Our dealers sell to small machine builders, who keep asking for one compact drive for belt axes, feed rollers and indexing tables. I'd like us to make a square-flange AC servo motor with its gearing built on: 100 W, 15:1. The motor runs at 3,000 rpm, with bursts to 5,000. The output has to give 200 rpm and 4.2 N m all day and 12.7 N m in peaks, both ways, with a pulley pulling sideways at 400 N, 13 mm ahead of the mounting face. Lost motion at the output should stay under 20 arc-minutes. It needs no brake.

It bolts to plates our customers already have: 60 mm square, four 5.5 mm holes on a 70 mm circle, 50 mm pilot. Their pulleys take a 16 mm shaft that ends 25 mm ahead of the mounting face, with a 5 mm DIN 6885 key and an M5 end thread. Keep it under 180 mm behind the mounting face, inside the 60 mm square (hard parts may stand 10 mm proud on top), and under 2.3 kg. Dealers also want to stock the motor alone, with the same square, holes and pilot and an 8 mm shaft, 25 mm long, for a 3 mm key. They must be able to swap it with hex keys and never open the greased gears. The customers' amplifiers feed three phases in the 100 V class and 5 V. They read 8,192 counts a motor turn over one data pair and need the rotor's pole position at switch-on. Their cables want M23 x 1 couplers with pins, one for power and one for feedback.

It'll live in 0 to 40 degree shops with dust, oil mist and some coolant splash, greased for life. Think 2,000 a year, middle of the market: cost matters, but a drive that comes back costs a dealer more. We're a machining and gear shop. We can pay for about a dozen dedicated tools, and assembly stays by hand at benches.

---

## What the numbers ask for

100 W at 3,000 rpm is 0.318 N m. Through 15:1 at an assumed 88% efficiency that gives 4.2 N m, and the 12.7 N m peak needs 0.96 N m from the motor. I size the gears before losses, for 0.96 x 15 = 14.4 N m. The second load case is 400 N sideways on the shaft, 13 mm ahead of the flange.

## Fifteen to one inside a 60 mm square

Motor and output both sit in the middle of the same 60 mm square, so the gearing is planetary.

| Choice | Taken | Alternative | Why it loses |
|---|---|---|---|
| Stages | two, 5:1 and 3:1 | one stage of 15:1 | in a 48 mm ring the sun would be 3.4 mm across, and three 22.3 mm planets on centres 22.3 mm apart would clash at their tips |
| Order | 5:1 first | 3:1 first | the last sun would have 6 mm radius, not 12, and each mesh would carry 160 N, not 133 |
| Ring | one for both stages | one for each | a second ring adds a joint and a broach |
| Motor joint | clamp hub | sun cut on the motor shaft | saves the 30 mm adapter, but the motor can't be sold alone or changed without opening the gears |

All teeth are module 0.5 in a ring of 96. The input stage has a sun of 24 and planets of 36, the output stage 48 and 24. Both allow three evenly spaced planets, since (24 + 96)/3 and (48 + 96)/3 are whole numbers.

The output mesh carries 4.8 N m / (3 x 12 mm) = 133 N on a 13 mm face. Tooth bending is 133 / (13 x 0.5 x 0.34) = 60 MPa and contact pressure 474 x √(133 / (13 x 12) x 1.5) = 540 MPa; case-hardened steel bears about 300, reversed, and 1,500. Each 4 mm output pin takes 14.4 N m / (3 x 18 mm) = 267 N. Held at both ends of a 14.3 mm window, it bends at about 100 MPa; hardened pins yield above 1,000.

The first carrier has no bearing behind its sun, so that the sun can settle between the three output planets. A small bearing in the output shaft pilots its nose, and a 5 mm ball takes its end thrust at the centre, where rubbing speed is lowest.

Lost motion comes from 0.04 mm of play a mesh and 0.012 mm in the needles. The output stage gives 0.052/18 rad and the input stage 0.052/15/3 rad, together 14 arc-minutes.

## A side load close to the flange

One ball bearing can't hold an overhung load, so a 6203 at the face and a 6003 stand 18.5 mm apart, centre to centre. The load acts 18 mm ahead of the front one, which carries 400 x 36.5/18.5 = 790 N against a static rating of about 4.7 kN. Its dynamic 9.5 kN gives (9.5/0.79)³ = 1,740 million turns, 145,000 hours at 200 rpm. The 6003 sits between shoulders and retaining rings and locates the shaft along its axis.

Shaft and planet cage are one piece, so no joint between them carries the output torque. The shaft is weakest where keyway and end thread overlap. Taken there as a 13 mm tube with a 5 mm bore, it sees 30 MPa at 12.7 N m, or 90 with a threefold notch at the keyway, against about 230 in reversed torsion.

## A motor that comes off with hex keys

The input sun is cut on a hollow, split hub. A slotted sleeve fits the hub to the 8 mm motor shaft, and a collar with one M4 screw closes both on the shaft. The motor's key is left out. At 3 kN in the screw, friction holds roughly 3,000 x 0.12 x 8 mm = 2.9 N m against 0.96.

The screw is reached through an 8 mm hole in the adapter, closed by a plug. A sealed 6903 carries the hub in the input housing and keeps the grease in when the motor is off.

## 0.96 N m from a 54 mm stator

The stator has twelve teeth with one coil each, around eight poles. Cogging repeats every 360/24 = 15 degrees, so the ring magnet is skewed by 15 degrees. The air gap is 0.5 mm.

Four coils of 46 turns make a phase: about 10.7 m of 0.475 mm wire, or 1.0 ohm cold. At 2.2 A the copper then loses 3 x 2.2² x 1.0 = 15 W, and about 19 W at 100 degrees C. I estimate 0.16 N m/A, so the peak needs 6 A, within the 7.1 A allowed for peaks.

The stack is shrunk into the frame, which also carries the heat to the flange. At the loosest fit the shrink alone would let go at 100 degrees C, so a 1.5 mm pin, pressed through the frame, stands in a pocket of the stack. At 26.4 mm radius, 0.96 N m is 36 N on the pin, or 21 MPa in shear. The pocket is the sheets' own rim notch: six sheets in the middle have it on the opposite side, so that it is closed at both ends and nobody drills into a wound stack. Retaining compound seals the pin in its hole, which lies in a lower hollow of the frame, where no coolant stands while the outlets point up. The front 608 bearing locates the rotor, and a wave washer preloads the rear one.

## Counting 8,192 a turn

A glass disc with 2,048 lines, read in quadrature, gives 8,192 counts. At 5,000 rpm that is 683,000 edges a second, 1.5 µs apart. That is too fast to service one by one in software, so a hardware counter takes them.

Three pole tracks give the rotor's position at switch-on. The disc may be glued at any angle, because its offset is measured at test and stored.

## Leads and splash

The joints at the ring gear and the rear bracket have 1 mm O-rings squeezed to 0.8 mm, and the encoder cover has a gasket. Each lead leaves through a rubber block that a plate squeezes from 3.8 to 3 mm, stopping on steel spacers. A ferrule crimped on the jacket has a 9.8 mm flange that can't pass the plate's 9 mm hole, so it hands a pull through the rubber to the plate. The encoder cores have a spare turn, so the cover lifts off with the plug still in.

## Materials and processes at 2,000 a year

| Pieces | Material | Process | What it asks of the shape |
|---|---|---|---|
| Gearhead housings, adapter | aluminium 6061-T6, anodised | sawn square bar, bored, milled | plain prisms, no tooling |
| Ring gear | 42CrMo4 | turned, milled, broached | teeth run from end to end |
| Output shaft | 42CrMo4 | turned, milled, ground | planet windows open outward |
| Planets, suns | 16MnCr5 | turned, hobbed, case-hardened, ground | sun necks below the tooth roots |
| Carrier plates, collar, sleeve, motor shaft | C45 | turned; shaft also milled and ground | round blanks |
| Carrier posts, rotor core | 11SMnPb30 | turned | |
| Thrust collars; disc hub | phosphor bronze; stainless 430 | turned | |
| Motor frame, bracket, encoder cover | aluminium A380, painted | die-cast, turned | draft, stock at the seats |
| 34 laminations | M400-50A | stamped | dimples lock the stack; a slide in the die picks the side of the rim notch |
| Insulators, encoder base, dust ring | PBT-GF30 | injection moulded | draft |
| Outlets; gasket | NBR | compression moulded; laser-cut | |
| Clamp plates | DC01 | laser-cut | flat |
| Boards | FR4 | etched, placed | |

Bearings, needle cages, pins, magnet, disc, emitter, couplers and screws are bought.

## Assembly and service

1. The output planets go into the cage as cartridges and their pins are pressed in.
2. Shaft, ring gear, first carrier and input housing stack from the rear, with grease, and four M4 screws tie them.
3. Sleeve, collar and adapter follow.
4. The finished motor slides in. Its four flange screws are tightened first, then the clamp.

To change a motor, pull the plug, turn the drive until the clamp screw faces the hole, slacken it and take out the four M5 screws.

## Check against the brief

| Target | Verdict |
|---|---|
| 4.2 N m at 200 rpm, continuous | to be tested: efficiency and winding temperature, also with the loosest stator fit |
| 12.7 N m peak | teeth, pins and shaft carry it; motor torque, efficiency, the grip of the clamp and, with its fit tightened, the hold of the hot stator to be tested |
| Bursts to 5,000 rpm | about 0.16/√3 x 524 = 48 V between phases, within the 100 V class; running to be tested |
| 400 N side load | met, 790 N on the front bearing, rated 9.5 kN; 15 MPa bending in the shaft |
| Lost motion under 20 arc-minutes | 14 from the drawn play; gear errors add to it, to be tested |
| Under 180 mm behind the face | met, 160 mm |
| 60 mm square, 10 mm proud on top | met, 6.7 mm proud at the lead outlets |
| Under 2.3 kg | met, about 2 kg estimated |
| Mounting faces, shafts, M23 couplers | met: both faces 60 mm square, 5.5 mm holes on 70, pilot 50; output 25 mm long, the last 21 at 16 mm, 5 mm key, M5; motor 8 x 25 mm, 3 mm keyway; M23 x 1 pins |
| 8,192 counts, pole position | met by the disc's tracks; data link to be tested |
| Motor swap, gears closed | met: one M4 and four M5 screws; the sealed 6903 stays |
| Dust, splash, 0 to 40 degrees, grease for life | open: the adapter's joints need seals, then to be tested |
| About a dozen dedicated tools | met, ten besides bench fixtures: three casting dies, a stamping die, five moulds and a broach |
| Assembly by hand at benches | open: the coils need a needle winder, in house or outside |
| Cost | not costed; parts, tools and bench time must be priced before release |

Weak spots:

- The adapter's two joints have no seal. Mist can reach the clamp, and only the two sealed bearings beside it keep it from gears and motor. Input spigot and motor pilot each need an O-ring, not in the model yet.
- The stator's 0.09 mm shrink loses about 0.04 mm at 100 degrees C. At the loosest tolerances, 0.055 mm together, no grip is left, and the pin alone holds the stack, with 0.15 mm of play each way round and 0.75 mm along the axis. A loose stack can rattle and also sheds its heat less well. Before release the sheets' ±0.04 mm must be narrowed until some grip remains, and the loosest fit then left must be tested hot. The pin adds an operation to every motor.
- Detector and disc are set under a camera, which costs bench time on every motor.

design.py (build123d, millimetres) builds the pieces and their assembly, and ends with product, the parts list, where each made piece names the folder of its shop programs. Its other words: bodies: what moves as one, the first standing still; joins: how the copies of a body hold; joints: a tree, each at 0 in the pose drawn; flexible: thin and springy; couples: gears, screws, belts and cables; cables: drawn only; order: each copy with the way it comes from, and how far; show: about six seconds of the product at work; planet: wheels on a carrier; in_place: wound, tied or threaded where it sits; yearly: how many are made in a year; spec: the ratings, loads, sizes and flows of such a product; drives: what moves each axis; tolerances: datums, sizes and fits that matter, by piece. Part 1 of 3:

FILE: design.py
"""Geared AC servo motor: 100 W flat servo motor, clamp adapter and two-stage planetary gearhead, 15:1.

Every round piece is built about its own z axis, which points to the rear, with y up. Names that end
in _Y are stations along the drive, from the face of the output flange.
"""
from math import acos, atan2, cos, degrees, hypot, pi, radians, sin, sqrt, tan

from build123d import *


# ---------------------------------------------------------------- common sizes
SQUARE = 60
AXIS_HEIGHT = SQUARE / 2
BOLT_CIRCLE, BOLT_HOLE = 70, 5.5
PILOT_D = 50
LEAD_IN, EDGE_BREAK = 0.5, 0.3
SLIP = 0.05  # a spigot is so much under its bore
PILOT_OD = PILOT_D - 0.02  # h7
BEARING_GRIP = 0.005  # a k5 journal is so much over its bearing's bore
SEAT_GRIP = 0.015  # the N7 seat of the 6203 is so much under it
SEAT_PLAY = 0.01  # an H6 seat is so much over an outer ring that shoulder and retaining ring locate
MOULDED_PLAY = 0.25  # between a moulding and what it takes
GATE_FLAT = 0.5  # a flat so deep in a moulded rim keeps the gate's vestige out of the bore round it
KEY_GRIP = 0.02  # a key is so much wider than its P9 keyway
PRESS = 0.04  # interference between made pieces
CLEARANCE = {2: 2.4, 2.5: 2.9, 3: 3.4, 4: 4.5}
PITCH = {2: 0.4, 2.5: 0.45, 3: 0.5, 4: 0.7, 5: 0.8}
CORD, CORD_ROOM, CORD_GROOVE = 1, 0.8, 1.3  # O-rings: cord, depth and width of their grooves

# Bearings, all with clearance C3, which leaves play after pressing: bore, outside, width
FRONT_BEARING = (17, 40, 12)  # 6203-2RS
REAR_BEARING = (17, 35, 10)  # 6003-2RS
SLIM_BEARING = (17, 30, 7)  # 6903-2RS
PILOT_BEARING = (6, 13, 5)  # 686
ROTOR_BEARING = (8, 22, 7)  # 608-2RS
SEAL_ID, SEAL_OD, SEAL_T = 23.5, 35, 1
SEAL_BEAD, SEAL_LIP = 0.8, 0.3  # over and under those diameters
# Retaining rings: seat, groove diameter, thickness, radial width, height of the lugs
SHAFT_CLIP = (17, 16.2, 1, 2.3, 3.8)  # DIN 471; its lugs sweep a circle of 23.8
OUTPUT_CLIP = (35, 37, 1.5, 3.4, 5.4)  # DIN 472; its lugs leave a circle of 26.2 free
BORE_CLIP = (30, 31.4, 1.2, 3, 4.8)  # DIN 472
MOTOR_CLIP = (22, 23, 1, 2.5, 4.2)  # DIN 472
CLIP_PLAY = 0.1

# ---------------------------------------------------------------- gearhead housings
RING_Y, INPUT_Y, ADAPTER_Y, MOTOR_Y = 38, 55, 70, 100
FLANGE_T, FLANGE_CORNER_D, PILOT_H = 9, 80, 2.5
PILOT_RELIEF_D, PILOT_RELIEF_W = 49.5, 1.2
FLUTE_R, CREST_CHAMFER = 5.5, 2
FLUTE_WALL = BOLT_CIRCLE / 2 / sqrt(2) - FLUTE_R
ADAPTER_CORNER_D = 79
FRONT_BEARING_Y, MOUTH_CHAMFER = -1, 1
REAR_BEARING_Y, OUTPUT_WALL_Y = 18.5, 30
REAR_SHOULDER_D, BEARING_SHOULDER_D = 31, 26
RING_SPIGOT_D, RING_FRONT_SPIGOT, RING_REAR_SPIGOT = 52, 5, 9
CAGE_ROOM_D = 47
TIE_CIRCLE, TIE_ANGLE, TIE_LENGTH, TIE_SINK = 60, 58, 35, 4.5  # four M4 screws
TIE_THREAD, TIE_COUNTERBORE = 9, 7.5
DOWEL_D, DOWEL_HOLE, DOWEL_LENGTH, DOWEL_ANGLE, DOWEL_HOLE_DEPTH = 3, 2.98, 24, 32, 5
INPUT_ROOM_D, INPUT_WALL_Y, INPUT_BEARING_Y = 42, 68.5, 71
ADAPTER_BORE, INPUT_SPIGOT = 46, 11.5
ADAPTER_SINK, ADAPTER_COUNTERBORE = 4.2, 7.5
ADAPTER_SCREW_LENGTH, ADAPTER_THREAD = 20, 10.5
MOTOR_SCREW_LENGTH, MOTOR_THREAD = 16, 11.5
PLUG_Y, PLUG_OFFSET, PLUG_D, PLUG_H = 90, 12, 12, 1.8
ACCESS_D, PLUG_STEM = 8, 5
PLUG_RIBS, PLUG_RIB, PLUG_RIB_PITCH = 3, 0.2, 1.4  # barbs that stand so far over the hole
LABEL_Y, LABEL_W, LABEL_L, LABEL_R, LABEL_T = 15.5, 32, 23, 4, 0.15

# ---------------------------------------------------------------- gearing
MODULE, PRESSURE_ANGLE, BACKLASH = 0.5, 20, 0.02
RING_TEETH, PLANETS = 96, 3
INPUT_SUN_TEETH, INPUT_PLANET_TEETH, INPUT_FACE = 24, 36, 8
SECOND_SUN_TEETH, OUTPUT_PLANET_TEETH, OUTPUT_FACE = 48, 24, 13
INPUT_RATIO = 1 + RING_TEETH / INPUT_SUN_TEETH
OUTPUT_RATIO = 1 + RING_TEETH / SECOND_SUN_TEETH
INPUT_ORBIT = MODULE * (INPUT_SUN_TEETH + INPUT_PLANET_TEETH) / 2
OUTPUT_ORBIT = MODULE * (SECOND_SUN_TEETH + OUTPUT_PLANET_TEETH) / 2
PIN_D, PIN_HOLE, OUTPUT_PIN_LENGTH, INPUT_PIN_LENGTH = 4, 3.98, 20, 16
PLANET_BORE, OUTPUT_NEEDLES, INPUT_NEEDLES = 7.02, 10, 7  # leaves 1.5 mm needles 0.012 of play on an m6 pin
NEEDLE_PLAY = 0.03
WASHER_ID, WASHER_OD, WASHER_T = 4.1, 10, 0.5
OUTPUT_END_PLAY, INPUT_END_PLAY = 0.3, 0.1
THRUST_BORE, THRUST_SPIGOT, THRUST_GRIP = 4.2, 1.3, 0.03  # the collars that are pressed into the output planets
OUTPUT_WINDOW = OUTPUT_FACE + 2 * WASHER_T + OUTPUT_END_PLAY
INPUT_WINDOW = INPUT_FACE + 2 * WASHER_T + INPUT_END_PLAY

# Output shaft and its cage
SHAFT_D, SHAFT_TIP_Y, TIP_CHAMFER = 16, -25, 1
SHAFT_STEP_Y = -4  # a hub that is drawn home stops here, clear of the pilot
KEY_W, KEY_LENGTH, KEY_Y, KEYWAY_DEPTH = 5, 16, -13, 3  # DIN 6885 A
END_THREAD_D, END_THREAD, END_COUNTERSINK = 5, 12.5, 5.6
SHAFT_SHOULDER_D = 21
CAGE_D, CAGE_Y, WINDOW_Y, CAGE_END_Y, CAGE_BORE = 45, 30.5, 34, 51, 26
WINDOW_R, WINDOW_CENTRE = 16, 27
PILOT_BEARING_Y, PILOT_RELIEF = WINDOW_Y - PILOT_BEARING[2], 10
OUTPUT_ANGLE = 8

# First carrier with the second sun
CARRIER_Y, CARRIER_D, CARRIER_T, CARRIER_BORE = 51.5, 40, 3.5, 16
CARRIER_POST_D, CARRIER_POST_SHANK = 7, 3
SECOND_SUN_Y, SECOND_SUN_FACE, SUN_NECK_D, SUN_COLLAR_D, SUN_SPIGOT = 34.5, 13.5, 20, 8, 3
SUN_GRIP = 0.05  # the spigot is x6 in the plate's H7 bore
SUN_END_Y = CARRIER_Y + SUN_SPIGOT
BALL_D, BALL_CUP_D, BALL_CUP = 5, 5.1, 4.5  # the thrust ball meets the input sun's centre after 0.3 of float, with the teeth still 0.5 clear
CARRIER_ANGLE = 31.5

# Input sun with its split hub, collar and sleeve
INPUT_SUN_Y, INPUT_SUN_FACE, INPUT_NECK_D = 55.3, 8.7, 10.5
HUB_SHOULDER_D, HUB_SHOULDER_T, HUB_WAIST_D, HUB_D, HUB_BORE = 19.5, 2, 18, 17, 14
COLLAR_D, COLLAR_W, COLLAR_SLIT, COLLAR_SEAT, CLAMP_SCREW_LENGTH = 34, 10, 1.5, 7, 16
COLLAR_Y, HUB_END_Y = PLUG_Y - COLLAR_W / 2, PLUG_Y + COLLAR_W / 2
SLEEVE_LENGTH, SLEEVE_SLIT, HUB_SLIT, HUB_SLIT_LENGTH, HUB_RELIEF_D, HUB_RELIEF = 15, 1, 1, 14, 10, 6
CLAMP_PLAY = 0.02
CLAMP_PIN_D, CLAMP_PIN_LENGTH, CLAMP_PIN_HOLE, CLAMP_PIN_ROOM = 2.5, 12, 2.48, 2.8  # keeps collar and sleeve on the hub, with the three slits in line
BALANCE_D, BALANCE_R, BALANCE_ANGLES = 4, 12.5, (170, 215)  # two holes that balance the collar's slit and screw

# ---------------------------------------------------------------- motor housings
BRACKET_Y, COVER_Y, MOTOR_END_Y = 136, 143, 160
MOTOR_FLANGE_T, MOTOR_FLANGE_R, MOTOR_PILOT_H = 6, 5.5, 3
MOTOR_CREST, CREST_R, CREST_ROOT_R, MOTOR_DRAFT = 38, 2, 1.5, 1
CORE_DRAFT, POCKET_DRAFT, CAST_R, STOCK = 2, 6, 1, 0.5
FRAME_FLOOR_Y, FRAME_BOSS_D, FRAME_BOSS_Y, WINDING_ROOM_D = 102.5, 28, 107.7, 52
ROTOR_FRONT_BEARING_Y, ROTOR_REAR_BEARING_Y, ROTOR_SHOULDER_BORE = 99.5, 132, 18
PILOT_POCKET = (30, 44, 2.5)  # inside, outside, depth
BRACKET_SPIGOT, BRACKET_SPIGOT_ID, BRACKET_WEB_Y, BRACKET_BOSS_D = 2.2, 48, 137.5, 28
BRACKET_RECESS_D, ENCODER_Y, BRACKET_BORE, BRACKET_COUNTERBORE = 53.4, 141.5, 14, 4.8
WAVE_GAP, WAVE_FREE, WAVE_ID, WAVE_OD, WAVE_T = 1, 1.9, 17, 21.5, 0.25
BRACKET_SCREW_CIRCLE, BRACKET_SCREW_ANGLE, BRACKET_SCREW_LENGTH, BRACKET_SINK, FRAME_THREAD = 60, 60, 10, 2.8, 7.5
COVER_SCREW_CIRCLE, COVER_SCREW_ANGLE, COVER_SCREW_LENGTH, COVER_SINK, COVER_COUNTERBORE = 58, 30, 20, 3.2, 5.8
COVER_BORE, COVER_WALL, COVER_EDGE_R = 50, 2.5, 1.5
GASKET_ID, GASKET_OD, GASKET_T, GASKET_GAP = 49, 53, 1, 0.8
EARTH_R, EARTH_ANGLE, LUG_T, LUG_LENGTH, EARTH_SCREW_LENGTH = 19, 270, 0.6, 10, 5
LOCK_WASHER = (3.1, 6.2, 0.8)  # DIN 127 for M3

# Stator
STATOR_D, STATOR_BORE, STATOR_Y, SHEET_T, SHEETS, SLOTS = 54, 30, 108.5, 0.5, 34, 12
STACK = SHEETS * SHEET_T
STATOR_SHRINK = 0.09  # 0.05 of it is left at 100 degrees C
TOOTH_W, SHOE_R, YOKE_R, SLOT_R = 3.8, 16.2, 24, 0.4
DIMPLE_D, DIMPLE_H = 1.5, 0.25  # in the roots of the teeth
STACK_HOLE, STACK_HOLE_R, STACK_HOLE_ANGLE, STACK_PEG_D, STACK_PEG_H = 1.2, 25, 120, 1, 2  # in the yoke behind two teeth, where their flux divides
RIM_NOTCH_W, RIM_NOTCH_DEPTH, RIM_NOTCH_ANGLE = 1.8, 1.6, 240  # clocks the stack in the winder and in the shrinking fixture
PIN_SHEETS = range(SHEETS // 2 - 3, SHEETS // 2 + 3)  # have their notch on the opposite side, as a closed pocket for the stator's pin
STATOR_PIN_D, STATOR_PIN_LENGTH, STATOR_PIN_HOLE, STATOR_PIN_R = 1.5, 4, 1.48, 25.7  # from this radius out, level with the frame; holds the stack when its shrink is gone
NEEDLE_LANE = 1.8  # stays open from the bore to the yoke, for a winding needle of 1.4
LINER_T, LINER_OUT, LINER_EDGE_R = 0.2, 1.6, 15.1  # the liners stand out of both ends of the stack, over the insulators
SLOT_MOUTH = NEEDLE_LANE + 2 * LINER_T
INSULATOR_OD, INSULATOR_ID, INSULATOR_RISE, INSULATOR_DRAFT = 51.5, 30.6, 4.7, 0.5
SADDLE_H, SADDLE_R, HORN_W, HORN_RIB_W = 2, 0.4, 5.3, 3
COIL_INSIDE, COIL_OUTSIDE, END_TURN = 16.9, 23.7, 2.2  # 46 turns of 0.52 over the enamel take three quarters of this window
WIRE_D, WIRE_R, WIRE_OFFSET = 0.52, 20, 2.5
FIRST_TOOTH = 165
RING_BOARD_OD, RING_BOARD_ID, RING_BOARD_T, WIRE_HOLE, PHASE_HOLE = 48, 32, 1, 0.7, 1.2
RING_BOARD_Y = STATOR_Y + STACK + INSULATOR_RISE

# Rotor
MOTOR_SHAFT_D, MOTOR_SHAFT_OUT, ROTOR_SEAT_D, ROTOR_STOP_D, TAIL_D = 8, 25, 11, 13, 7
MOTOR_KEY_W, MOTOR_KEY_LENGTH, MOTOR_KEY_Y, MOTOR_KEYWAY_DEPTH = 3, 14, 84, 1.8  # JIS B 1301; the key is left out under a clamp hub
MAGNET_T, AIR_GAP, GLUE_LINE, CORE_LIP_D, CORE_LIP_T = 2.5, 0.5, 0.05, 25.5, 1
MAGNET_BORE = STATOR_BORE - 2 * (AIR_GAP + MAGNET_T)
ROTOR_CORE_D, CORE_LENGTH = MAGNET_BORE - 2 * GLUE_LINE, STACK + CORE_LIP_T
TAIL_Y, TAIL_THREAD = 141, 6

# Encoder
BASE_D, BASE_T, BASE_BORE, BASE_SPIGOT, BASE_PLAY, POST_D, POST_CIRCLE = 44, 1.8, 11, 1.3, 0.3, 4.6, 38.6
BASE_RIBS, BASE_RIB_D, BASE_RIB_CRUSH, SOLDER_WINDOW = 6, 1, 0.04, 1.8  # the ribs centre the base in the bracket without play
DETECTOR_T, DETECTOR_W, DETECTOR_EDGE, PEG_D, PEG_HOLE, PEG_X, PEG_Y = 0.8, 22, 10, 1.5, 1.8, 8, -12.5
CHIP_H, OPTICAL_GAP = 1, 0.35  # from the detector's window to the chrome side of the running disc
ROTOR_SHIFT = 0.15  # the wave washer pushes the rotor so far forward, through the play of the front bearing and its retaining ring
DISC_D, DISC_BORE, DISC_T, DISC_PLAY, TRACK_R = 32, 10, 1, 0.4, 14  # the glass touches its hub only on the glued face
DISC_Y = ENCODER_Y + BASE_T + DETECTOR_T + CHIP_H + OPTICAL_GAP + ROTOR_SHIFT
DISC_HUB_Y, DISC_HUB_END_Y, DISC_NECK_D, DISC_FLANGE_D, DISC_FLANGE_T = 141.6, 147.1, 9.5, 16, 1.5
MAIN_BOARD_Y, MAIN_BOARD_T, BOARD_D, MAIN_BOARD_BORE, BOARD_SCREW_LENGTH, BOARD_HOLE = 149.5, 1, 43.4, 8, 12, 2.2
HEADER_X, HEADER_Y, HEADER_PITCH, HEADER_PINS, HEADER_HOLE = 8, -17, 1.27, 4, 0.65
HEADER_W, HEADER_H, HEADER_PIN_D, HEADER_PIN_H, HEADER_TAIL, RECEPTACLE_H = 2, 1.5, 0.5, 3, 0.8, 3.4
DUST_RING_H, DUST_RING_T, DUST_DRAFT, SEAT_W, SEAT_H, SEAT_EDGE, NOTCH_PLAY = 10, 1, 0.6, 7.6, 4, 10.2, 0.4
LED_D, LED_FLANGE_D, LED_CAN, LED_LENS, LED_PITCH, LED_PAD_Y, LED_HOLE = 4.7, 5.4, 3.3, 1.1, 2.54, -8, 0.8  # TO-46
LOOP_R, LOOP_Y, LOOP_PITCH = 20, 155.5, 0.8  # the spare turn of the encoder cores
SOCKET_Y, SOCKET_PITCH, SOCKET_PINS, SOCKET_HOLE, SOCKET_SIZE = 9, 1.25, 5, 0.5, (8, 5.5, 3.5)

# ---------------------------------------------------------------- leads
POWER_OUTLET_Y, ENCODER_OUTLET_Y = 130, 152
POWER_LEAD_D, ENCODER_LEAD_D = 7, 6
OUTLET_W, OUTLET_L, OUTLET_H, OUTLET_R, OUTLET_SCREW_X = 21, 12, 3.8, 2, 7.5
OUTLET_GRIP, OUTLET_DRAFT, OUTLET_SCREW_LENGTH, LEAD_HOLE_PLAY = 0.05, 1, 8, 0.2  # the grip is a share of the diameter
SPACER = (2.7, 4, 3)  # bore, outside, length
OUTLET_SQUEEZE = (OUTLET_H - SPACER[2]) / 2
OUTLET_NOSE_D, OUTLET_NOSE_H = 8.8, 2.4  # keeps the lead off the edge of the plate
PLATE_T, PLATE_HOLE = 2, 9
FERRULE_D, FERRULE_T, FERRULE_LENGTH, CRIMP = 9.8, 0.4, 2, 0.1  # its flange can't pass the plate; the crimp is a share of the diameter
WRAP_HALF_W, WRAP_T, WRAP_COVER, WRAP_PHASE = 5.2, 0.8, 0.8, 0.1
WRAP_HALF_H = (POWER_LEAD_D + ENCODER_LEAD_D) / 2
# The middle of the bundle at each turn of the wrap, and how far it is twisted there
BUNDLE = [(-2, 119, 86, 165), (-1.5, 106, 93, 120), (1, 92, 96.5, 85), (5, 79, 97.5, 65), (11, 67, 96, 45), (19.5, 55.5, 93, 25), (29, 47, 89, 10),
          (40, 39, 83, 5), (52, 31.5, 76, 0), (63, 24, 68, 0), (73, 17, 60, 0), (81, 10, 53, 0), (88, 3, 46, 0), (94, -4, 39, 0)]
BUNDLE_UP = (0, -0.7, 0.7)
# M23 x 1 couplers: the middle of the mouth, the way to the cable, and the turn about it
POWER_COUPLER = ((106, -86, 10.8), (0.05, 0.93, 0.35), 30)
ENCODER_COUPLER = ((145, -44.5, 11.6), (-0.73, 0.68, 0.1), -20)
SHELL_KEY_ANGLES = (200, 60)
SHELL_THREAD_DEPTH = 0.12
SHELL_D, SHELL_BORE, SHELL_LENGTH, SHELL_THREADS, SHELL_NECK_D = 23, 20.5, 17.5, 9, 21.5
GRIP_D, GRIP_FLATS, GRIP_NUT, GRIP_BAND, GRIP_TAIL_D, COUPLER_LENGTH = 26, 24, 12, 5, 25, 52
GRIP_BORE, GRIP_THREAD_D = 17, 22  # M22 x 1 between shell and grip
CONTACT_D, CONTACT_TIP, INSERT_DEPTH, INSERT_T, CONTACT_END, JACKET_END = 1.5, 2.5, 12, 5, 21, 40
GLAND_D, GLAND_LENGTH, GLAND_GRIP, GRIP_END_T, GRIP_HOLE = 12, 6, 0.15, 2, 7.5  # the grip is a share of the lead's diameter
GLAND_Z = COUPLER_LENGTH - GRIP_END_T - GLAND_LENGTH
POWER_CONTACTS, ENCODER_CONTACTS = (9, 6), (12, 7)  # count and radius
EARTH_CONTACT, EARTH_STRIP_W, EARTH_STRIP_T = 6, 3, 0.3
TAG_W, TAG_T, FLAG_LENGTH = 8, 0.2, 11
FLAG_TAG = ((106, -27, 34.5), (0.25, -0.88, -0.4), 160)
SLEEVE_TAG = ((98, 1, 27), (0.6, -0.35, -0.7), 0)


# ================================================================ helpers
def polar(r, angle):
    return r * cos(radians(angle)), r * sin(radians(angle))


def four(circle, angle):
    """Four places on a circle, mirrored about both axes."""
    return [polar(circle / 2, a) for a in (angle, 180 - angle, 180 + angle, -angle)]


CORNERS = four(BOLT_CIRCLE, 45)
TIES = four(TIE_CIRCLE, TIE_ANGLE)
DOWEL = polar(TIE_CIRCLE / 2, DOWEL_ANGLE)
BRACKET_SCREWS = four(BRACKET_SCREW_CIRCLE, BRACKET_SCREW_ANGLE)
COVER_SCREWS = four(COVER_SCREW_CIRCLE, COVER_SCREW_ANGLE)
POSTS = four(POST_CIRCLE, 45)
EARTH = polar(EARTH_R, EARTH_ANGLE)
OUTLET_SCREWS = [(-OUTLET_SCREW_X, 0), (OUTLET_SCREW_X, 0)]
PEGS = [(-PEG_X, PEG_Y), (PEG_X, PEG_Y)]
HEADER_PLACES = [(HEADER_X, HEADER_Y), (-HEADER_X, HEADER_Y)]
HEADER_ROW = [((k - (HEADER_PINS - 1) / 2) * HEADER_PITCH, 0) for k in range(HEADER_PINS)]
HEADER = [(x + dx, y) for x, y in HEADER_PLACES for dx, _ in HEADER_ROW]
LED_PADS = [(-LED_PITCH / 2, LED_PAD_Y), (LED_PITCH / 2, LED_PAD_Y)]
SOCKET_PADS = [((k - (SOCKET_PINS - 1) / 2) * SOCKET_PITCH, SOCKET_Y) for k in range(SOCKET_PINS)]
PLANET_ANGLES = [90 + k * 360 / PLANETS for k in range(PLANETS)]
CARRIER_POST_ANGLES = [a + 180 / PLANETS for a in PLANET_ANGLES]
BALANCE_HOLES = [polar(BALANCE_R, a) for a in BALANCE_ANGLES]
DIMPLES = [polar(YOKE_R, (2 * k + 1) * 360 / SLOTS) for k in range(SLOTS // 2)]
STACK_HOLES = [polar(STACK_HOLE_R, STACK_HOLE_ANGLE + a) for a in (0, 180)]
STATOR_PIN_ANGLE = FIRST_TOOTH + RIM_NOTCH_ANGLE - 180
TOOTH_ANGLES = [FIRST_TOOTH + k * 360 / SLOTS for k in range(SLOTS)]
WIRE_ANGLE = degrees(atan2(WIRE_OFFSET, WIRE_R))
COIL_ENDS = [polar(hypot(WIRE_R, WIRE_OFFSET), a + side * WIRE_ANGLE) for a in TOOTH_ANGLES for side in (-1, 1)]
PHASE_ANGLES = [a - 180 / SLOTS for a in TOOTH_ANGLES[:3]]
PHASE_PADS = [polar(WIRE_R, a) for a in PHASE_ANGLES]


def half_section(points):
    """A closed outline of (diameter, z) points, to revolve about z."""
    with BuildSketch(Plane.XZ) as section:
        with BuildLine():
            Polyline(*[(d / 2, z) for d, z in points], close=True)
        make_face()
    return section.sketch


def solid_of(contour):
    """The half section between a contour and the axis."""
    return half_section([(0, contour[0][1]), *contour, (0, contour[-1][1])])


def plain(d, z0, z1, edge=EDGE_BREAK):
    """A round contour with both edges broken; a negative edge makes it a bore's."""
    return [(d - 2 * edge, z0), (d, z0 + abs(edge)), (d, z1 - abs(edge)), (d - 2 * edge, z1)]


def circles(places, d, plane=Plane.XY):
    with BuildSketch(plane) as sketch:
        with Locations(*places):
            Circle(d / 2)
    return sketch.sketch


def level(z):
    return Plane.XY.offset(z)


def end_edges(piece):
    faces = piece.faces().sort_by(Axis.Z)
    return faces[0].edges() + faces[-1].edges()


def top_plane(height, z=0):
    """A plane on top of a piece: its x is the piece's, its normal points up."""
    return Plane((0, height, z), x_dir=(1, 0, 0), z_dir=(0, 1, 0))


def gate_plane(d):
    """The flat for the gate, on the +x side of a rim that is d across."""
    return Plane.YZ.offset(d / 2 - GATE_FLAT)


def stator_pin_plane(z=0):
    """On the inner end of the stator's pin, with its normal along the pin, outward."""
    return Plane((*polar(STATOR_PIN_R, STATOR_PIN_ANGLE), z), x_dir=(0, 0, 1), z_dir=(*polar(1, STATOR_PIN_ANGLE), 0))


def tapped_blind(d, depth):
    """A blind thread with its tap drill and point, from z = 0 down."""
    drill, floor = d - PITCH[d], depth + 3 * PITCH[d]
    with BuildPart() as hole:
        revolve(half_section([(0, 0), (d, 0), (d, -depth), (drill, -depth), (drill, -floor), (0, -floor - drill / 2 / tan(radians(70)))]), Axis.Z)
    return hole.part


def countersink(d):
    """A 90 degree cone that is d across at z = 0, with its point below."""
    with BuildPart() as cone:
        revolve(half_section([(0, 0), (d, 0), (0, -d / 2)]), Axis.Z)
    return cone.part


def tooth_points(teeth, addendum, dedendum, thinning, rounding):
    """The root's radius, then radius and half angle of an involute tooth at the start, the middle and the tip of its flank."""
    pitch_r, alpha = MODULE * teeth / 2, radians(PRESSURE_ANGLE)
    base_r, root_r, tip_r = pitch_r * cos(alpha), pitch_r - dedendum * MODULE, pitch_r + addendum * MODULE

    def half_angle(r):
        a = acos(min(base_r / r, 1))
        return degrees((pi * MODULE / 2 - thinning) / 2 / pitch_r + tan(alpha) - alpha - tan(a) + a)

    start = max(base_r, root_r + rounding * MODULE)
    return root_r, *[(r, half_angle(r)) for r in (start, (start + tip_r) / 2, tip_r)]


def gear_outline(teeth, z=0, addendum=1, dedendum=1.25, thinning=BACKLASH, rounding=0.35):
    """Spur teeth with round roots, the first centred on +x."""
    root_r, start, middle, tip = tooth_points(teeth, addendum, dedendum, thinning, rounding)
    step = 360 / teeth

    def on_tooth(k, flank_point, side):
        return (*polar(flank_point[0], k * step + side * flank_point[1]), 0)

    with BuildSketch(level(z)) as outline:
        arcs = [three for k in range(teeth) for three in (
            [on_tooth(k, p, -1) for p in (start, middle, tip)], [on_tooth(k, tip, side) for side in (-1, 0, 1)],
            [on_tooth(k, p, 1) for p in (tip, middle, start)], [on_tooth(k, start, 1), on_tooth(k + 0.5, (root_r, 0), 0), on_tooth(k + 1, start, -1)])]
        make_face([Edge.make_three_point_arc(*three) for three in arcs])
    return outline.sketch


def tip_diameter(teeth):
    return MODULE * (teeth + 2)


def clipped_square(corner_d, z=0):
    with BuildSketch(level(z)) as outline:
        Rectangle(SQUARE, SQUARE)
        Circle(corner_d / 2, mode=Mode.INTERSECT)
    return outline.sketch


def fluted_square(z=0):
    """The gear body's section: a square with a flute behind each flange hole."""
    with BuildSketch(level(z)) as outline:
        Rectangle(SQUARE, SQUARE)
        with GridLocations(2 * FLUTE_WALL + SQUARE, 2 * FLUTE_WALL + SQUARE, 2, 2):
            RectangleRounded(SQUARE, SQUARE, FLUTE_R, mode=Mode.SUBTRACT)
        chamfer([v for v in outline.vertices() if max(abs(v.X), abs(v.Y)) > SQUARE / 2 - 0.01], CREST_CHAMFER)
    return outline.sketch


def motor_inset(y):
    """How far the draft has drawn the motor's sides in at a station."""
    return (y - MOTOR_Y - MOTOR_FLANGE_T) * tan(radians(MOTOR_DRAFT))


def motor_section(y, z=0):
    """The motor's section at a station: a barrel with four flat crests."""
    size, crest = SQUARE - 2 * motor_inset(y), MOTOR_CREST - 2 * motor_inset(y)
    with BuildSketch(level(z)) as outline:
        Circle(size / 2 - EDGE_BREAK / 3)
        RectangleRounded(size, crest, CREST_R)
        RectangleRounded(crest, size, CREST_R)
        fillet([v for v in outline.vertices() if abs(hypot(v.X, v.Y) - size / 2) < EDGE_BREAK], CREST_ROOT_R)
    return outline.sketch


def motor_barrel(y, z, length):
    """A length of the motor's outside from station y on, drafted toward the rear."""
    with BuildPart() as barrel:
        extrude(motor_section(y, z), length)
        draft(barrel.faces().filter_by(Plane.XY, reverse=True), level(z), MOTOR_DRAFT)
    return barrel.part


def drafted_round(d, z0, z1, angle):
    """The half section of a boss or pocket that is d across at z0 and narrows toward z1."""
    return solid_of([(d, z0), (d - 2 * abs(z1 - z0) * tan(radians(angle)), z1)])


def drafted_groove(inside, outside, z0, z1, angle):
    """The half section of a ring pocket that narrows from z0 toward z1, with a rounded floor."""
    lean = abs(z1 - z0) * tan(radians(angle))
    with BuildSketch(Plane.XZ) as section:
        with BuildLine():
            Polyline((inside / 2, z0), (outside / 2, z0), (outside / 2 - lean, z1), (inside / 2 + lean, z1), close=True)
        make_face()
        fillet([v for v in section.vertices() if abs(v.Y - z1) < 0.01], CAST_R)
    return section.sketch


# ================================================================ gearhead
SEAL_RECESS_D = RING_SPIGOT_D + 2 * CORD_ROOM
PILOT_CONTOUR = [(PILOT_OD - 2 * EDGE_BREAK, -PILOT_H), (PILOT_OD, EDGE_BREAK - PILOT_H), (PILOT_OD, 0)]
FRONT_SHOULDER_Y, REAR_SHOULDER_Y = FRONT_BEARING_Y + FRONT_BEARING[2], REAR_BEARING_Y + REAR_BEARING[2]
FRONT_SEAT_D, REAR_SEAT_D = FRONT_BEARING[1] - SEAT_GRIP, REAR_BEARING[1] + SEAT_PLAY
OUTPUT_FRONT_BORE = [  # the two bearing seats
    (FRONT_SEAT_D + 2 * MOUTH_CHAMFER, -PILOT_H), (FRONT_SEAT_D, MOUTH_CHAMFER - PILOT_H), (FRONT_SEAT_D, FRONT_SHOULDER_Y),
    (REAR_SEAT_D + 2 * LEAD_IN, FRONT_SHOULDER_Y), (REAR_SEAT_D, FRONT_SHOULDER_Y + LEAD_IN), (REAR_SEAT_D, REAR_SHOULDER_Y),
    (REAR_SHOULDER_D, REAR_SHOULDER_Y), (REAR_SHOULDER_D, OUTPUT_WALL_Y)]


def ring_socket(face, way, depth, room_d, floor):
    """The bore that takes a spigot of the ring gear, with its O-ring recess and the room behind it."""
    return [(SEAL_RECESS_D, face), (SEAL_RECESS_D, face + way * CORD_GROOVE), (RING_SPIGOT_D + 2 * EDGE_BREAK, face + way * CORD_GROOVE),
            (RING_SPIGOT_D, face + way * (CORD_GROOVE + EDGE_BREAK)), (RING_SPIGOT_D, face + way * (depth + LEAD_IN)),
            (room_d, face + way * (depth + LEAD_IN)), (room_d, floor)]


OUTPUT_REAR_BORE = ring_socket(RING_Y, -1, RING_FRONT_SPIGOT, CAGE_ROOM_D, OUTPUT_WALL_Y)
OUTPUT_CLIP_GROOVE = (OUTPUT_CLIP[1], REAR_BEARING_Y - OUTPUT_CLIP[2] - CLIP_PLAY, REAR_BEARING_Y)
PILOT_UNDERCUT = [(PILOT_OD, -PILOT_RELIEF_W), (PILOT_RELIEF_D, -PILOT_RELIEF_W / 2), (PILOT_RELIEF_D, 0)]


def groove(d, z0, z1, mouth_d=0):
    """The half section of a groove whose floor is d across."""
    return half_section([(mouth_d, z0), (d, z0), (d, z1), (mouth_d, z1)])


def make_output_housing():
    with BuildPart() as housing:
        extrude(clipped_square(FLANGE_CORNER_D), FLANGE_T)
        extrude(fluted_square(FLANGE_T), RING_Y - FLANGE_T)
        chamfer(end_edges(housing), EDGE_BREAK)
        revolve(solid_of(PILOT_CONTOUR[:-1] + PILOT_UNDERCUT), Axis.Z)
        for bore in (OUTPUT_FRONT_BORE, OUTPUT_REAR_BORE):
            revolve(solid_of(bore), Axis.Z, mode=Mode.SUBTRACT)
        revolve(groove(*OUTPUT_CLIP_GROOVE), Axis.Z, mode=Mode.SUBTRACT)
        extrude(circles(CORNERS, BOLT_HOLE), FLANGE_T, mode=Mode.SUBTRACT)
        with Locations(*[Location((x, y, 0), (180, 0, 0)) for x, y in CORNERS]):
            add(countersink(BOLT_HOLE + 2 * EDGE_BREAK), mode=Mode.SUBTRACT)
        with Locations(*[(x, y, RING_Y) for x, y in TIES]):
            add(tapped_blind(4, TIE_THREAD), mode=Mode.SUBTRACT)
        extrude(circles([DOWEL], DOWEL_D + SLIP, level(RING_Y)), -DOWEL_HOLE_DEPTH, mode=Mode.SUBTRACT)
    return housing.part


RING_LENGTH = INPUT_Y - RING_Y
RING_SPIGOTS = plain(RING_SPIGOT_D - SLIP, -RING_FRONT_SPIGOT, RING_LENGTH + RING_REAR_SPIGOT)
RING_TOOTH_FORM = dict(addendum=1.25, dedendum=1, thinning=-BACKLASH, rounding=0)


def make_ring_gear():
    """One ring of teeth serves both stages."""
    with BuildPart() as ring:
        extrude(fluted_square(), RING_LENGTH)
        chamfer(ring.faces().sort_by(Axis.Z)[-1].edges(), EDGE_BREAK)
        revolve(solid_of(RING_SPIGOTS), Axis.Z)
        extrude(circles(TIES, CLEARANCE[4]), RING_LENGTH, mode=Mode.SUBTRACT)
        extrude(circles([DOWEL], DOWEL_HOLE), RING_LENGTH, mode=Mode.SUBTRACT)
        extrude(gear_outline(RING_TEETH, -RING_FRONT_SPIGOT, **RING_TOOTH_FORM), RING_FRONT_SPIGOT + RING_LENGTH + RING_REAR_SPIGOT,
                dir=(0, 0, 1), mode=Mode.SUBTRACT)
    return ring.part


INPUT_LENGTH = ADAPTER_Y - INPUT_Y
INPUT_END, INPUT_SEAT = INPUT_LENGTH + INPUT_SPIGOT, INPUT_BEARING_Y - INPUT_Y
INPUT_SPIGOT_CONTOUR = [(ADAPTER_BORE - SLIP - 2 * LEAD_IN, INPUT_END), (ADAPTER_BORE - SLIP, INPUT_END - LEAD_IN), (ADAPTER_BORE - SLIP, INPUT_LENGTH)]
INPUT_FRONT_BORE = ring_socket(0, 1, RING_REAR_SPIGOT, INPUT_ROOM_D, INPUT_WALL_Y - INPUT_Y)
INPUT_FLOAT_D = SLIM_BEARING[1] + SLIP  # the bearing floats in an O-ring
INPUT_REAR_BORE = [(INPUT_FLOAT_D + 2 * LEAD_IN, INPUT_END), (INPUT_FLOAT_D, INPUT_END - LEAD_IN), (INPUT_FLOAT_D, INPUT_SEAT),
                   (BEARING_SHOULDER_D, INPUT_SEAT), (BEARING_SHOULDER_D, INPUT_WALL_Y - INPUT_Y)]
INPUT_GROOVES = [  # O-ring and retaining ring
    (SLIM_BEARING[1] + 2 * CORD_ROOM, INPUT_SEAT + (SLIM_BEARING[2] - CORD_GROOVE) / 2, INPUT_SEAT + (SLIM_BEARING[2] + CORD_GROOVE) / 2),
    (BORE_CLIP[1], INPUT_SEAT + SLIM_BEARING[2], INPUT_SEAT + SLIM_BEARING[2] + BORE_CLIP[2] + CLIP_PLAY)]


def make_input_housing():
    with BuildPart() as housing:
        extrude(clipped_square(ADAPTER_CORNER_D), INPUT_LENGTH)
        chamfer(end_edges(housing), EDGE_BREAK)
        revolve(solid_of(INPUT_SPIGOT_CONTOUR), Axis.Z)
        for bore in (INPUT_FRONT_BORE, INPUT_REAR_BORE):
            revolve(solid_of(bore), Axis.Z, mode=Mode.SUBTRACT)
        for sizes in INPUT_GROOVES:
            revolve(groove(*sizes), Axis.Z, mode=Mode.SUBTRACT)
        extrude(circles(CORNERS + TIES, CLEARANCE[4]), INPUT_LENGTH, mode=Mode.SUBTRACT)
        extrude(circles(CORNERS, ADAPTER_COUNTERBORE), ADAPTER_SINK, mode=Mode.SUBTRACT)
        extrude(circles(TIES, TIE_COUNTERBORE, level(INPUT_LENGTH)), -TIE_SINK, mode=Mode.SUBTRACT)
        extrude(circles([DOWEL], DOWEL_D + SLIP), DOWEL_HOLE_DEPTH, mode=Mode.SUBTRACT)
    return housing.part


ADAPTER_LENGTH = MOTOR_Y - ADAPTER_Y
ADAPTER_SEAT_D, ADAPTER_RECESS = PILOT_OD + SLIP, ADAPTER_LENGTH - MOTOR_PILOT_H - LEAD_IN
ADAPTER_CONTOUR = [(ADAPTER_SEAT_D + 2 * LEAD_IN, ADAPTER_LENGTH), (ADAPTER_SEAT_D, ADAPTER_LENGTH - LEAD_IN), (ADAPTER_SEAT_D, ADAPTER_RECESS),
                   (ADAPTER_BORE, ADAPTER_RECESS), (ADAPTER_BORE, LEAD_IN), (ADAPTER_BORE + 2 * LEAD_IN, 0)]


def make_adapter():
    with BuildPart() as adapter:
        extrude(clipped_square(ADAPTER_CORNER_D), ADAPTER_LENGTH)
        chamfer(adapter.faces().sort_by(Axis.Z)[-1].edges(), EDGE_BREAK)
        revolve(solid_of(ADAPTER_CONTOUR), Axis.Z, mode=Mode.SUBTRACT)
        extrude(circles(CORNERS, 4 - PITCH[4]), ADAPTER_LENGTH, mode=Mode.SUBTRACT)
        extrude(circles(CORNERS, 4), ADAPTER_THREAD, mode=Mode.SUBTRACT)
        with Locations(*[(x, y, ADAPTER_LENGTH) for x, y in CORNERS]):
            add(tapped_blind(5, MOTOR_THREAD), mode=Mode.SUBTRACT)
        extrude(circles([(PLUG_OFFSET, 0)], ACCESS_D, top_plane(SQUARE / 2, PLUG_Y - ADAPTER_Y)), -SQUARE / 3, mode=Mode.SUBTRACT)
    return adapter.part


JOURNAL_D = FRONT_BEARING[0] + BEARING_GRIP
OUTPUT_SHAFT_CONTOUR = [
    (SHAFT_D - 2 * EDGE_BREAK, SHAFT_TIP_Y), (SHAFT_D, SHAFT_TIP_Y + TIP_CHAMFER), (SHAFT_D, SHAFT_STEP_Y), (JOURNAL_D - EDGE_BREAK, SHAFT_STEP_Y),
    (JOURNAL_D, SHAFT_STEP_Y + LEAD_IN), (JOURNAL_D, REAR_SHOULDER_Y), (SHAFT_SHOULDER_D, REAR_SHOULDER_Y), (SHAFT_SHOULDER_D, CAGE_Y),
    *plain(CAGE_D, CAGE_Y, CAGE_END_Y)]
PILOT_SEAT_D = PILOT_BEARING[1] + 0.02
CAGE_CONTOUR = [(CAGE_BORE + 2 * LEAD_IN, CAGE_END_Y), (CAGE_BORE, CAGE_END_Y - LEAD_IN), (CAGE_BORE, WINDOW_Y),
                (PILOT_SEAT_D + 2 * EDGE_BREAK, WINDOW_Y), (PILOT_SEAT_D, WINDOW_Y - EDGE_BREAK), (PILOT_SEAT_D, PILOT_BEARING_Y),
                (PILOT_RELIEF, PILOT_BEARING_Y), (PILOT_RELIEF, PILOT_BEARING_Y - 1)]
SHAFT_CLIP_GROOVE = (SHAFT_CLIP[1], REAR_BEARING_Y - SHAFT_CLIP[2] - CLIP_PLAY, REAR_BEARING_Y)
OUTPUT_PINS = [polar(OUTPUT_ORBIT, a) for a in PLANET_ANGLES]
CARRIER_HOLES = [polar(INPUT_ORBIT, a) for a in PLANET_ANGLES + CARRIER_POST_ANGLES]
PIN_MOUTH = PIN_HOLE + 2 * EDGE_BREAK


def key_outline(length, width, plane):
    with BuildSketch(plane) as outline:
        SlotOverall(length, width, rotation=90)
    return outline.sketch


def make_output_shaft():
    """The keyed shaft, in one piece with the cage of the output planets."""
    with BuildPart() as shaft:
        revolve(solid_of(OUTPUT_SHAFT_CONTOUR), Axis.Z)
        revolve(solid_of(CAGE_CONTOUR), Axis.Z, mode=Mode.SUBTRACT)
        revolve(groove(*SHAFT_CLIP_GROOVE, JOURNAL_D + 1), Axis.Z, mode=Mode.SUBTRACT)
        extrude(circles([polar(WINDOW_CENTRE, a) for a in PLANET_ANGLES], 2 * WINDOW_R, level(WINDOW_Y)), OUTPUT_WINDOW, mode=Mode.SUBTRACT)
        extrude(circles(OUTPUT_PINS, PIN_HOLE, level(CAGE_Y)), CAGE_END_Y - CAGE_Y, mode=Mode.SUBTRACT)
        with Locations(*[(x, y, CAGE_END_Y) for x, y in OUTPUT_PINS]):
            add(countersink(PIN_MOUTH), mode=Mode.SUBTRACT)
        extrude(key_outline(KEY_LENGTH, KEY_W, top_plane(SHAFT_D / 2, KEY_Y)), -KEYWAY_DEPTH, mode=Mode.SUBTRACT)
        with Locations(Location((0, 0, SHAFT_TIP_Y), (180, 0, 0))):
            add(tapped_blind(END_THREAD_D, END_THREAD), mode=Mode.SUBTRACT)
            add(countersink(END_COUNTERSINK), mode=Mode.SUBTRACT)
    return shaft.part


def planet(teeth, face):
    with BuildPart() as gear:
        extrude(gear_outline(teeth), face, dir=(0, 0, 1))
        revolve(solid_of(plain(PLANET_BORE, 0, face, -EDGE_BREAK)), Axis.Z, mode=Mode.SUBTRACT)
    return gear.part


def make_output_planet():
    return planet(OUTPUT_PLANET_TEETH, OUTPUT_FACE)


def make_input_planet():
    return planet(INPUT_PLANET_TEETH, INPUT_FACE)


THRUST_D, THRUST_LENGTH = PLANET_BORE + THRUST_GRIP, WASHER_T + THRUST_SPIGOT
THRUST_CONTOUR = [(WASHER_OD, 0), (WASHER_OD, WASHER_T), (THRUST_D, WASHER_T), *plain(THRUST_D, 0, THRUST_LENGTH)[2:]]


def make_thrust_collar():  # one in each end of an output planet is its thrust face and shuts its needles in
    with BuildPart() as collar:
        revolve(solid_of(THRUST_CONTOUR), Axis.Z)
        extrude(circles([(0, 0)], THRUST_BORE), THRUST_LENGTH, mode=Mode.SUBTRACT)
    return collar.part


def second_sun_contour(stock=0):
    """From the pilot nose over the tips of the teeth to the spigot; stock is left on the diameters that are ground."""
    nose, spigot, tip = PILOT_BEARING[0] + BEARING_GRIP + stock, CARRIER_BORE + SUN_GRIP + stock, tip_diameter(SECOND_SUN_TEETH)
    teeth_end, end = SECOND_SUN_Y + SECOND_SUN_FACE, SUN_END_Y
    points = [(nose - 2 * EDGE_BREAK, PILOT_BEARING_Y), (nose, PILOT_BEARING_Y + EDGE_BREAK), (nose, WINDOW_Y), (SUN_COLLAR_D, WINDOW_Y),
              (SUN_COLLAR_D, SECOND_SUN_Y), (tip, SECOND_SUN_Y), (tip, teeth_end), (SUN_NECK_D, teeth_end), (SUN_NECK_D, CARRIER_Y),
              (spigot, CARRIER_Y), (spigot, end - EDGE_BREAK), (spigot - 2 * EDGE_BREAK, end)]
    return [(d, y - SECOND_SUN_Y) for d, y in points]


def tooth_gaps(teeth, face):
    with BuildPart() as gaps:
        Cylinder(tip_diameter(teeth) / 2 + 1, face, align=(Align.CENTER, Align.CENTER, Align.MIN))
        extrude(gear_outline(teeth, addendum=1.2), face, dir=(0, 0, 1), mode=Mode.SUBTRACT)
    return gaps.part


def make_second_sun():
    with BuildPart() as sun:
        revolve(solid_of(second_sun_contour()), Axis.Z)
        add(tooth_gaps(SECOND_SUN_TEETH, SECOND_SUN_FACE), mode=Mode.SUBTRACT)
        extrude(circles([(0, 0)], BALL_CUP_D, level(SUN_END_Y - SECOND_SUN_Y)), -BALL_CUP, mode=Mode.SUBTRACT)
    return sun.part


def make_carrier_plate():
    with BuildPart() as plate:
        revolve(solid_of(plain(CARRIER_D, 0, CARRIER_T)), Axis.Z)
        revolve(solid_of(plain(CARRIER_BORE, 0, CARRIER_T, -EDGE_BREAK)), Axis.Z, mode=Mode.SUBTRACT)
        extrude(circles(CARRIER_HOLES, PIN_HOLE), CARRIER_T, mode=Mode.SUBTRACT)
        with Locations(*[(x, y, CARRIER_T) for x, y in CARRIER_HOLES]):
            add(countersink(PIN_MOUTH), mode=Mode.SUBTRACT)
    return plate.part


CARRIER_POST_CONTOUR = [*plain(PIN_HOLE + PRESS, -CARRIER_POST_SHANK, 0)[:2], (PIN_HOLE + PRESS, 0), (CARRIER_POST_D, 0),
                        *plain(CARRIER_POST_D, 0, INPUT_WINDOW)[2:]]


def make_carrier_post():  # the second plate is pressed down on three of these, which set the planets' end play
    with BuildPart() as post:
        revolve(solid_of(CARRIER_POST_CONTOUR), Axis.Z)
    return post.part


HUB_LENGTH = HUB_END_Y - INPUT_SUN_Y
HUB_CONTOUR = [(HUB_BORE + 2 * EDGE_BREAK, HUB_LENGTH), (HUB_BORE, HUB_LENGTH - EDGE_BREAK), (HUB_BORE, HUB_LENGTH - SLEEVE_LENGTH),
               (HUB_RELIEF_D, HUB_LENGTH - SLEEVE_LENGTH), (HUB_RELIEF_D, HUB_LENGTH - SLEEVE_LENGTH - HUB_RELIEF)]

def input_sun_contour(stock=0):
    """From the tips of the teeth to the split end; stock is left on the bearing's journal."""
    tip, journal, hub = tip_diameter(INPUT_SUN_TEETH), SLIM_BEARING[0] + BEARING_GRIP + stock, HUB_D - CLAMP_PLAY
    teeth_end, shoulder = INPUT_SUN_Y + INPUT_SUN_FACE, INPUT_BEARING_Y + SLIM_BEARING[2]
    points = [(tip, INPUT_SUN_Y), (tip, teeth_end), (INPUT_NECK_D, teeth_end), (INPUT_NECK_D, INPUT_BEARING_Y - LEAD_IN),
              (journal - 2 * LEAD_IN, INPUT_BEARING_Y - LEAD_IN), (journal, INPUT_BEARING_Y), (journal, shoulder), (HUB_SHOULDER_D, shoulder),
              (HUB_SHOULDER_D, shoulder + HUB_SHOULDER_T), (HUB_WAIST_D, shoulder + HUB_SHOULDER_T), (HUB_WAIST_D, COLLAR_Y), (hub, COLLAR_Y),
              (hub, HUB_END_Y - EDGE_BREAK), (hub - 2 * EDGE_BREAK, HUB_END_Y)]
    return [(d, y - INPUT_SUN_Y) for d, y in points]


def make_input_sun():
    with BuildPart() as sun:
        revolve(solid_of(input_sun_contour()), Axis.Z)
        add(tooth_gaps(INPUT_SUN_TEETH, INPUT_SUN_FACE), mode=Mode.SUBTRACT)
        revolve(solid_of(HUB_CONTOUR), Axis.Z, mode=Mode.SUBTRACT)
        with Locations((0, 0, HUB_LENGTH)):
            Box(2 * HUB_D, HUB_SLIT, 2 * HUB_SLIT_LENGTH, mode=Mode.SUBTRACT)
        extrude(circles([(0, 0)], CLAMP_PIN_ROOM, top_plane(0, PLUG_Y - INPUT_SUN_Y)), HUB_D, mode=Mode.SUBTRACT)
    return sun.part


def make_clamp_collar():
    screw = [(PLUG_OFFSET, 0)]
    with BuildPart() as collar:
        revolve(solid_of(plain(COLLAR_D, 0, COLLAR_W)), Axis.Z)
        revolve(solid_of(plain(HUB_D, 0, COLLAR_W, -EDGE_BREAK)), Axis.Z, mode=Mode.SUBTRACT)
        Box(COLLAR_D, COLLAR_SLIT, COLLAR_W, align=(Align.MIN, Align.CENTER, Align.MIN), mode=Mode.SUBTRACT)
        extrude(circles(screw, TIE_COUNTERBORE, top_plane(COLLAR_SEAT, COLLAR_W / 2)), COLLAR_D / 2, mode=Mode.SUBTRACT)
        extrude(circles(screw, CLEARANCE[4], top_plane(0, COLLAR_W / 2)), COLLAR_SEAT, mode=Mode.SUBTRACT)
        extrude(circles(screw, 4, top_plane(0, COLLAR_W / 2)), -COLLAR_D / 2, mode=Mode.SUBTRACT)
        extrude(circles([(0, 0)], CLAMP_PIN_HOLE, top_plane(0, COLLAR_W / 2)), COLLAR_D, mode=Mode.SUBTRACT)
        extrude(circles(BALANCE_HOLES, BALANCE_D), COLLAR_W, mode=Mode.SUBTRACT)
    return collar.part


def make_sleeve():
    with BuildPart() as sleeve:
        revolve(solid_of(plain(HUB_BORE - CLAMP_PLAY, 0, SLEEVE_LENGTH)), Axis.Z)
        revolve(solid_of(plain(MOTOR_SHAFT_D, 0, SLEEVE_LENGTH, -EDGE_BREAK)), Axis.Z, mode=Mode.SUBTRACT)
        Box(HUB_BORE, SLEEVE_SLIT, SLEEVE_LENGTH, align=(Align.MIN, Align.CENTER, Align.MIN), mode=Mode.SUBTRACT)
        extrude(circles([(0, 0)], CLAMP_PIN_ROOM, top_plane(0, SLEEVE_LENGTH - COLLAR_W / 2)), HUB_BORE, mode=Mode.SUBTRACT)
    return sleeve.part


# ================================================================ motor
FRAME_LENGTH, FRAME_FLOOR = BRACKET_Y - MOTOR_Y, FRAME_FLOOR_Y - MOTOR_Y
FRAME_SEAT = ROTOR_FRONT_BEARING_Y + ROTOR_BEARING[2] - MOTOR_Y
FRAME_SEAT_D = ROTOR_BEARING[1] + SEAT_PLAY
FRAME_FRONT_BORE = [(FRAME_SEAT_D + 2 * EDGE_BREAK, -MOTOR_PILOT_H), (FRAME_SEAT_D, EDGE_BREAK - MOTOR_PILOT_H),
                    (FRAME_SEAT_D, FRAME_SEAT), (ROTOR_SHOULDER_BORE, FRAME_SEAT), (ROTOR_SHOULDER_BORE, FRAME_BOSS_Y - MOTOR_Y)]
FRAME_CLIP_GROOVE = (MOTOR_CLIP[1], ROTOR_FRONT_BEARING_Y - MOTOR_Y - MOTOR_CLIP[2], ROTOR_FRONT_BEARING_Y - MOTOR_Y + CLIP_PLAY)
FRAME_PILOT = [(PILOT_OD - 2 * EDGE_BREAK, -MOTOR_PILOT_H), (PILOT_OD, EDGE_BREAK - MOTOR_PILOT_H), (PILOT_OD, 0)]
FRAME_SEAL_D = STATOR_D + 2 * CORD_ROOM
FRAME_REAR_BORE = [(FRAME_SEAL_D, FRAME_LENGTH), (FRAME_SEAL_D, FRAME_LENGTH - CORD_GROOVE), (STATOR_D + 2 * EDGE_BREAK, FRAME_LENGTH - CORD_GROOVE),
                   (STATOR_D, FRAME_LENGTH - CORD_GROOVE - EDGE_BREAK), (STATOR_D, STATOR_Y - MOTOR_Y)]
WINDING_ROOM = (WINDING_ROOM_D, STATOR_Y - MOTOR_Y, FRAME_FLOOR + CAST_R)  # keeps the wall 1.6 from the end turns
FRAME_ROOM_D = STATOR_D - 2 * STOCK


def frame_room():
    """The cored room of the frame, round the bearing's boss."""
    mouth, boss_end = FRAME_LENGTH + STOCK, FRAME_BOSS_Y - MOTOR_Y
    floor_d = FRAME_ROOM_D - 2 * (mouth - FRAME_FLOOR) * tan(radians(CORE_DRAFT))
    boss_root_d = FRAME_BOSS_D + 2 * (boss_end - FRAME_FLOOR) * tan(radians(POCKET_DRAFT))
    with BuildSketch(Plane.XZ) as section:
        with BuildLine():
            Polyline((0, mouth), (FRAME_ROOM_D / 2, mouth), (floor_d / 2, FRAME_FLOOR), (boss_root_d / 2, FRAME_FLOOR),
                     (FRAME_BOSS_D / 2, boss_end), (0, boss_end), close=True)
        make_face()
        fillet([v for v in section.vertices() if abs(v.Y - FRAME_FLOOR) < 0.01], CAST_R)
    return section.sketch


def frame_casting():
    """The frame as it leaves the die, parted at the back of its flange."""
    front, inside, outside, depth = -MOTOR_PILOT_H - STOCK, *PILOT_POCKET
    with BuildPart() as casting:
        with BuildSketch(level(MOTOR_FLANGE_T)):
            RectangleRounded(SQUARE, SQUARE, MOTOR_FLANGE_R)
        extrude(amount=-MOTOR_FLANGE_T - STOCK, taper=CORE_DRAFT)
        add(motor_barrel(MOTOR_Y + MOTOR_FLANGE_T, MOTOR_FLANGE_T, FRAME_LENGTH + STOCK - MOTOR_FLANGE_T))
        revolve(drafted_round(PILOT_D + 3 * STOCK, -STOCK, front, POCKET_DRAFT), Axis.Z)
        revolve(frame_room(), Axis.Z, mode=Mode.SUBTRACT)
        revolve(drafted_groove(inside, outside, front, depth - MOTOR_PILOT_H, POCKET_DRAFT), Axis.Z, mode=Mode.SUBTRACT)
        revolve(drafted_round(ROTOR_BEARING[1] - STOCK, front, MOTOR_FLANGE_T, 2 * CORE_DRAFT), Axis.Z, mode=Mode.SUBTRACT)
        revolve(drafted_round(ROTOR_SHOULDER_BORE - STOCK, FRAME_BOSS_Y - MOTOR_Y, MOTOR_FLANGE_T, POCKET_DRAFT), Axis.Z, mode=Mode.SUBTRACT)
    return casting.part


def ferrule_seat(y):
    return SQUARE / 2 - motor_inset(y) - FERRULE_T


def outlet_holes(lead_d, y, z):
    """The hole for a lead at station y, the seat of its ferrule and the two threads beside it, through the top wall."""
    with BuildPart() as holes:
        extrude(circles([(0, 0)], lead_d + LEAD_HOLE_PLAY, top_plane(SQUARE / 2, z)), -SQUARE / 8)
        extrude(circles([(0, 0)], FERRULE_D + LEAD_HOLE_PLAY, top_plane(ferrule_seat(y), z)), 2 * FERRULE_T)
        extrude(circles(OUTLET_SCREWS, 2.5, top_plane(SQUARE / 2, z)), -SQUARE / 8)
    return holes.part


def make_motor_frame():
    with BuildPart() as frame:
        add(frame_casting())
        revolve(half_section([(0, -MOTOR_PILOT_H), *FRAME_PILOT, (2 * SQUARE, 0), (2 * SQUARE, FRAME_LENGTH), (0, FRAME_LENGTH)]), Axis.Z, mode=Mode.INTERSECT)
        for bore in (FRAME_FRONT_BORE, FRAME_REAR_BORE):
            revolve(solid_of(bore), Axis.Z, mode=Mode.SUBTRACT)
        revolve(groove(*FRAME_CLIP_GROOVE), Axis.Z, mode=Mode.SUBTRACT)
        revolve(groove(*WINDING_ROOM, 2 * YOKE_R), Axis.Z, mode=Mode.SUBTRACT)
        extrude(circles(CORNERS, BOLT_HOLE), MOTOR_FLANGE_T, mode=Mode.SUBTRACT)
        extrude(circles([(0, 0)], STATOR_PIN_HOLE, stator_pin_plane(STATOR_Y + STACK / 2 - MOTOR_Y)), SQUARE / 8, mode=Mode.SUBTRACT)
        with Locations(*[(x, y, FRAME_LENGTH) for x, y in BRACKET_SCREWS]):
            add(tapped_blind(2.5, FRAME_THREAD), mode=Mode.SUBTRACT)
        add(outlet_holes(POWER_LEAD_D, POWER_OUTLET_Y, POWER_OUTLET_Y - MOTOR_Y), mode=Mode.SUBTRACT)
    return frame.part


BRACKET_T = COVER_Y - BRACKET_Y
BRACKET_BOSS, BRACKET_WEB, BRACKET_FLOOR = ROTOR_REAR_BEARING_Y - BRACKET_Y, BRACKET_WEB_Y - BRACKET_Y, ENCODER_Y - BRACKET_Y
BRACKET_SEAT = BRACKET_BOSS + ROTOR_BEARING[2] + WAVE_GAP
BRACKET_SEAT_D = ROTOR_BEARING[1] + 0.02  # the rear bearing slides against its wave washer
BRACKET_SPIGOT_CONTOUR = [(STATOR_D - SLIP - 2 * EDGE_BREAK, -BRACKET_SPIGOT), (STATOR_D - SLIP, EDGE_BREAK - BRACKET_SPIGOT), (STATOR_D - SLIP, 0)]
BRACKET_BORE_CONTOUR = [(BRACKET_SEAT_D + 2 * LEAD_IN, BRACKET_BOSS), (BRACKET_SEAT_D, BRACKET_BOSS + LEAD_IN), (BRACKET_SEAT_D, BRACKET_SEAT),
                        (BRACKET_BORE, BRACKET_SEAT), (BRACKET_BORE, BRACKET_FLOOR)]
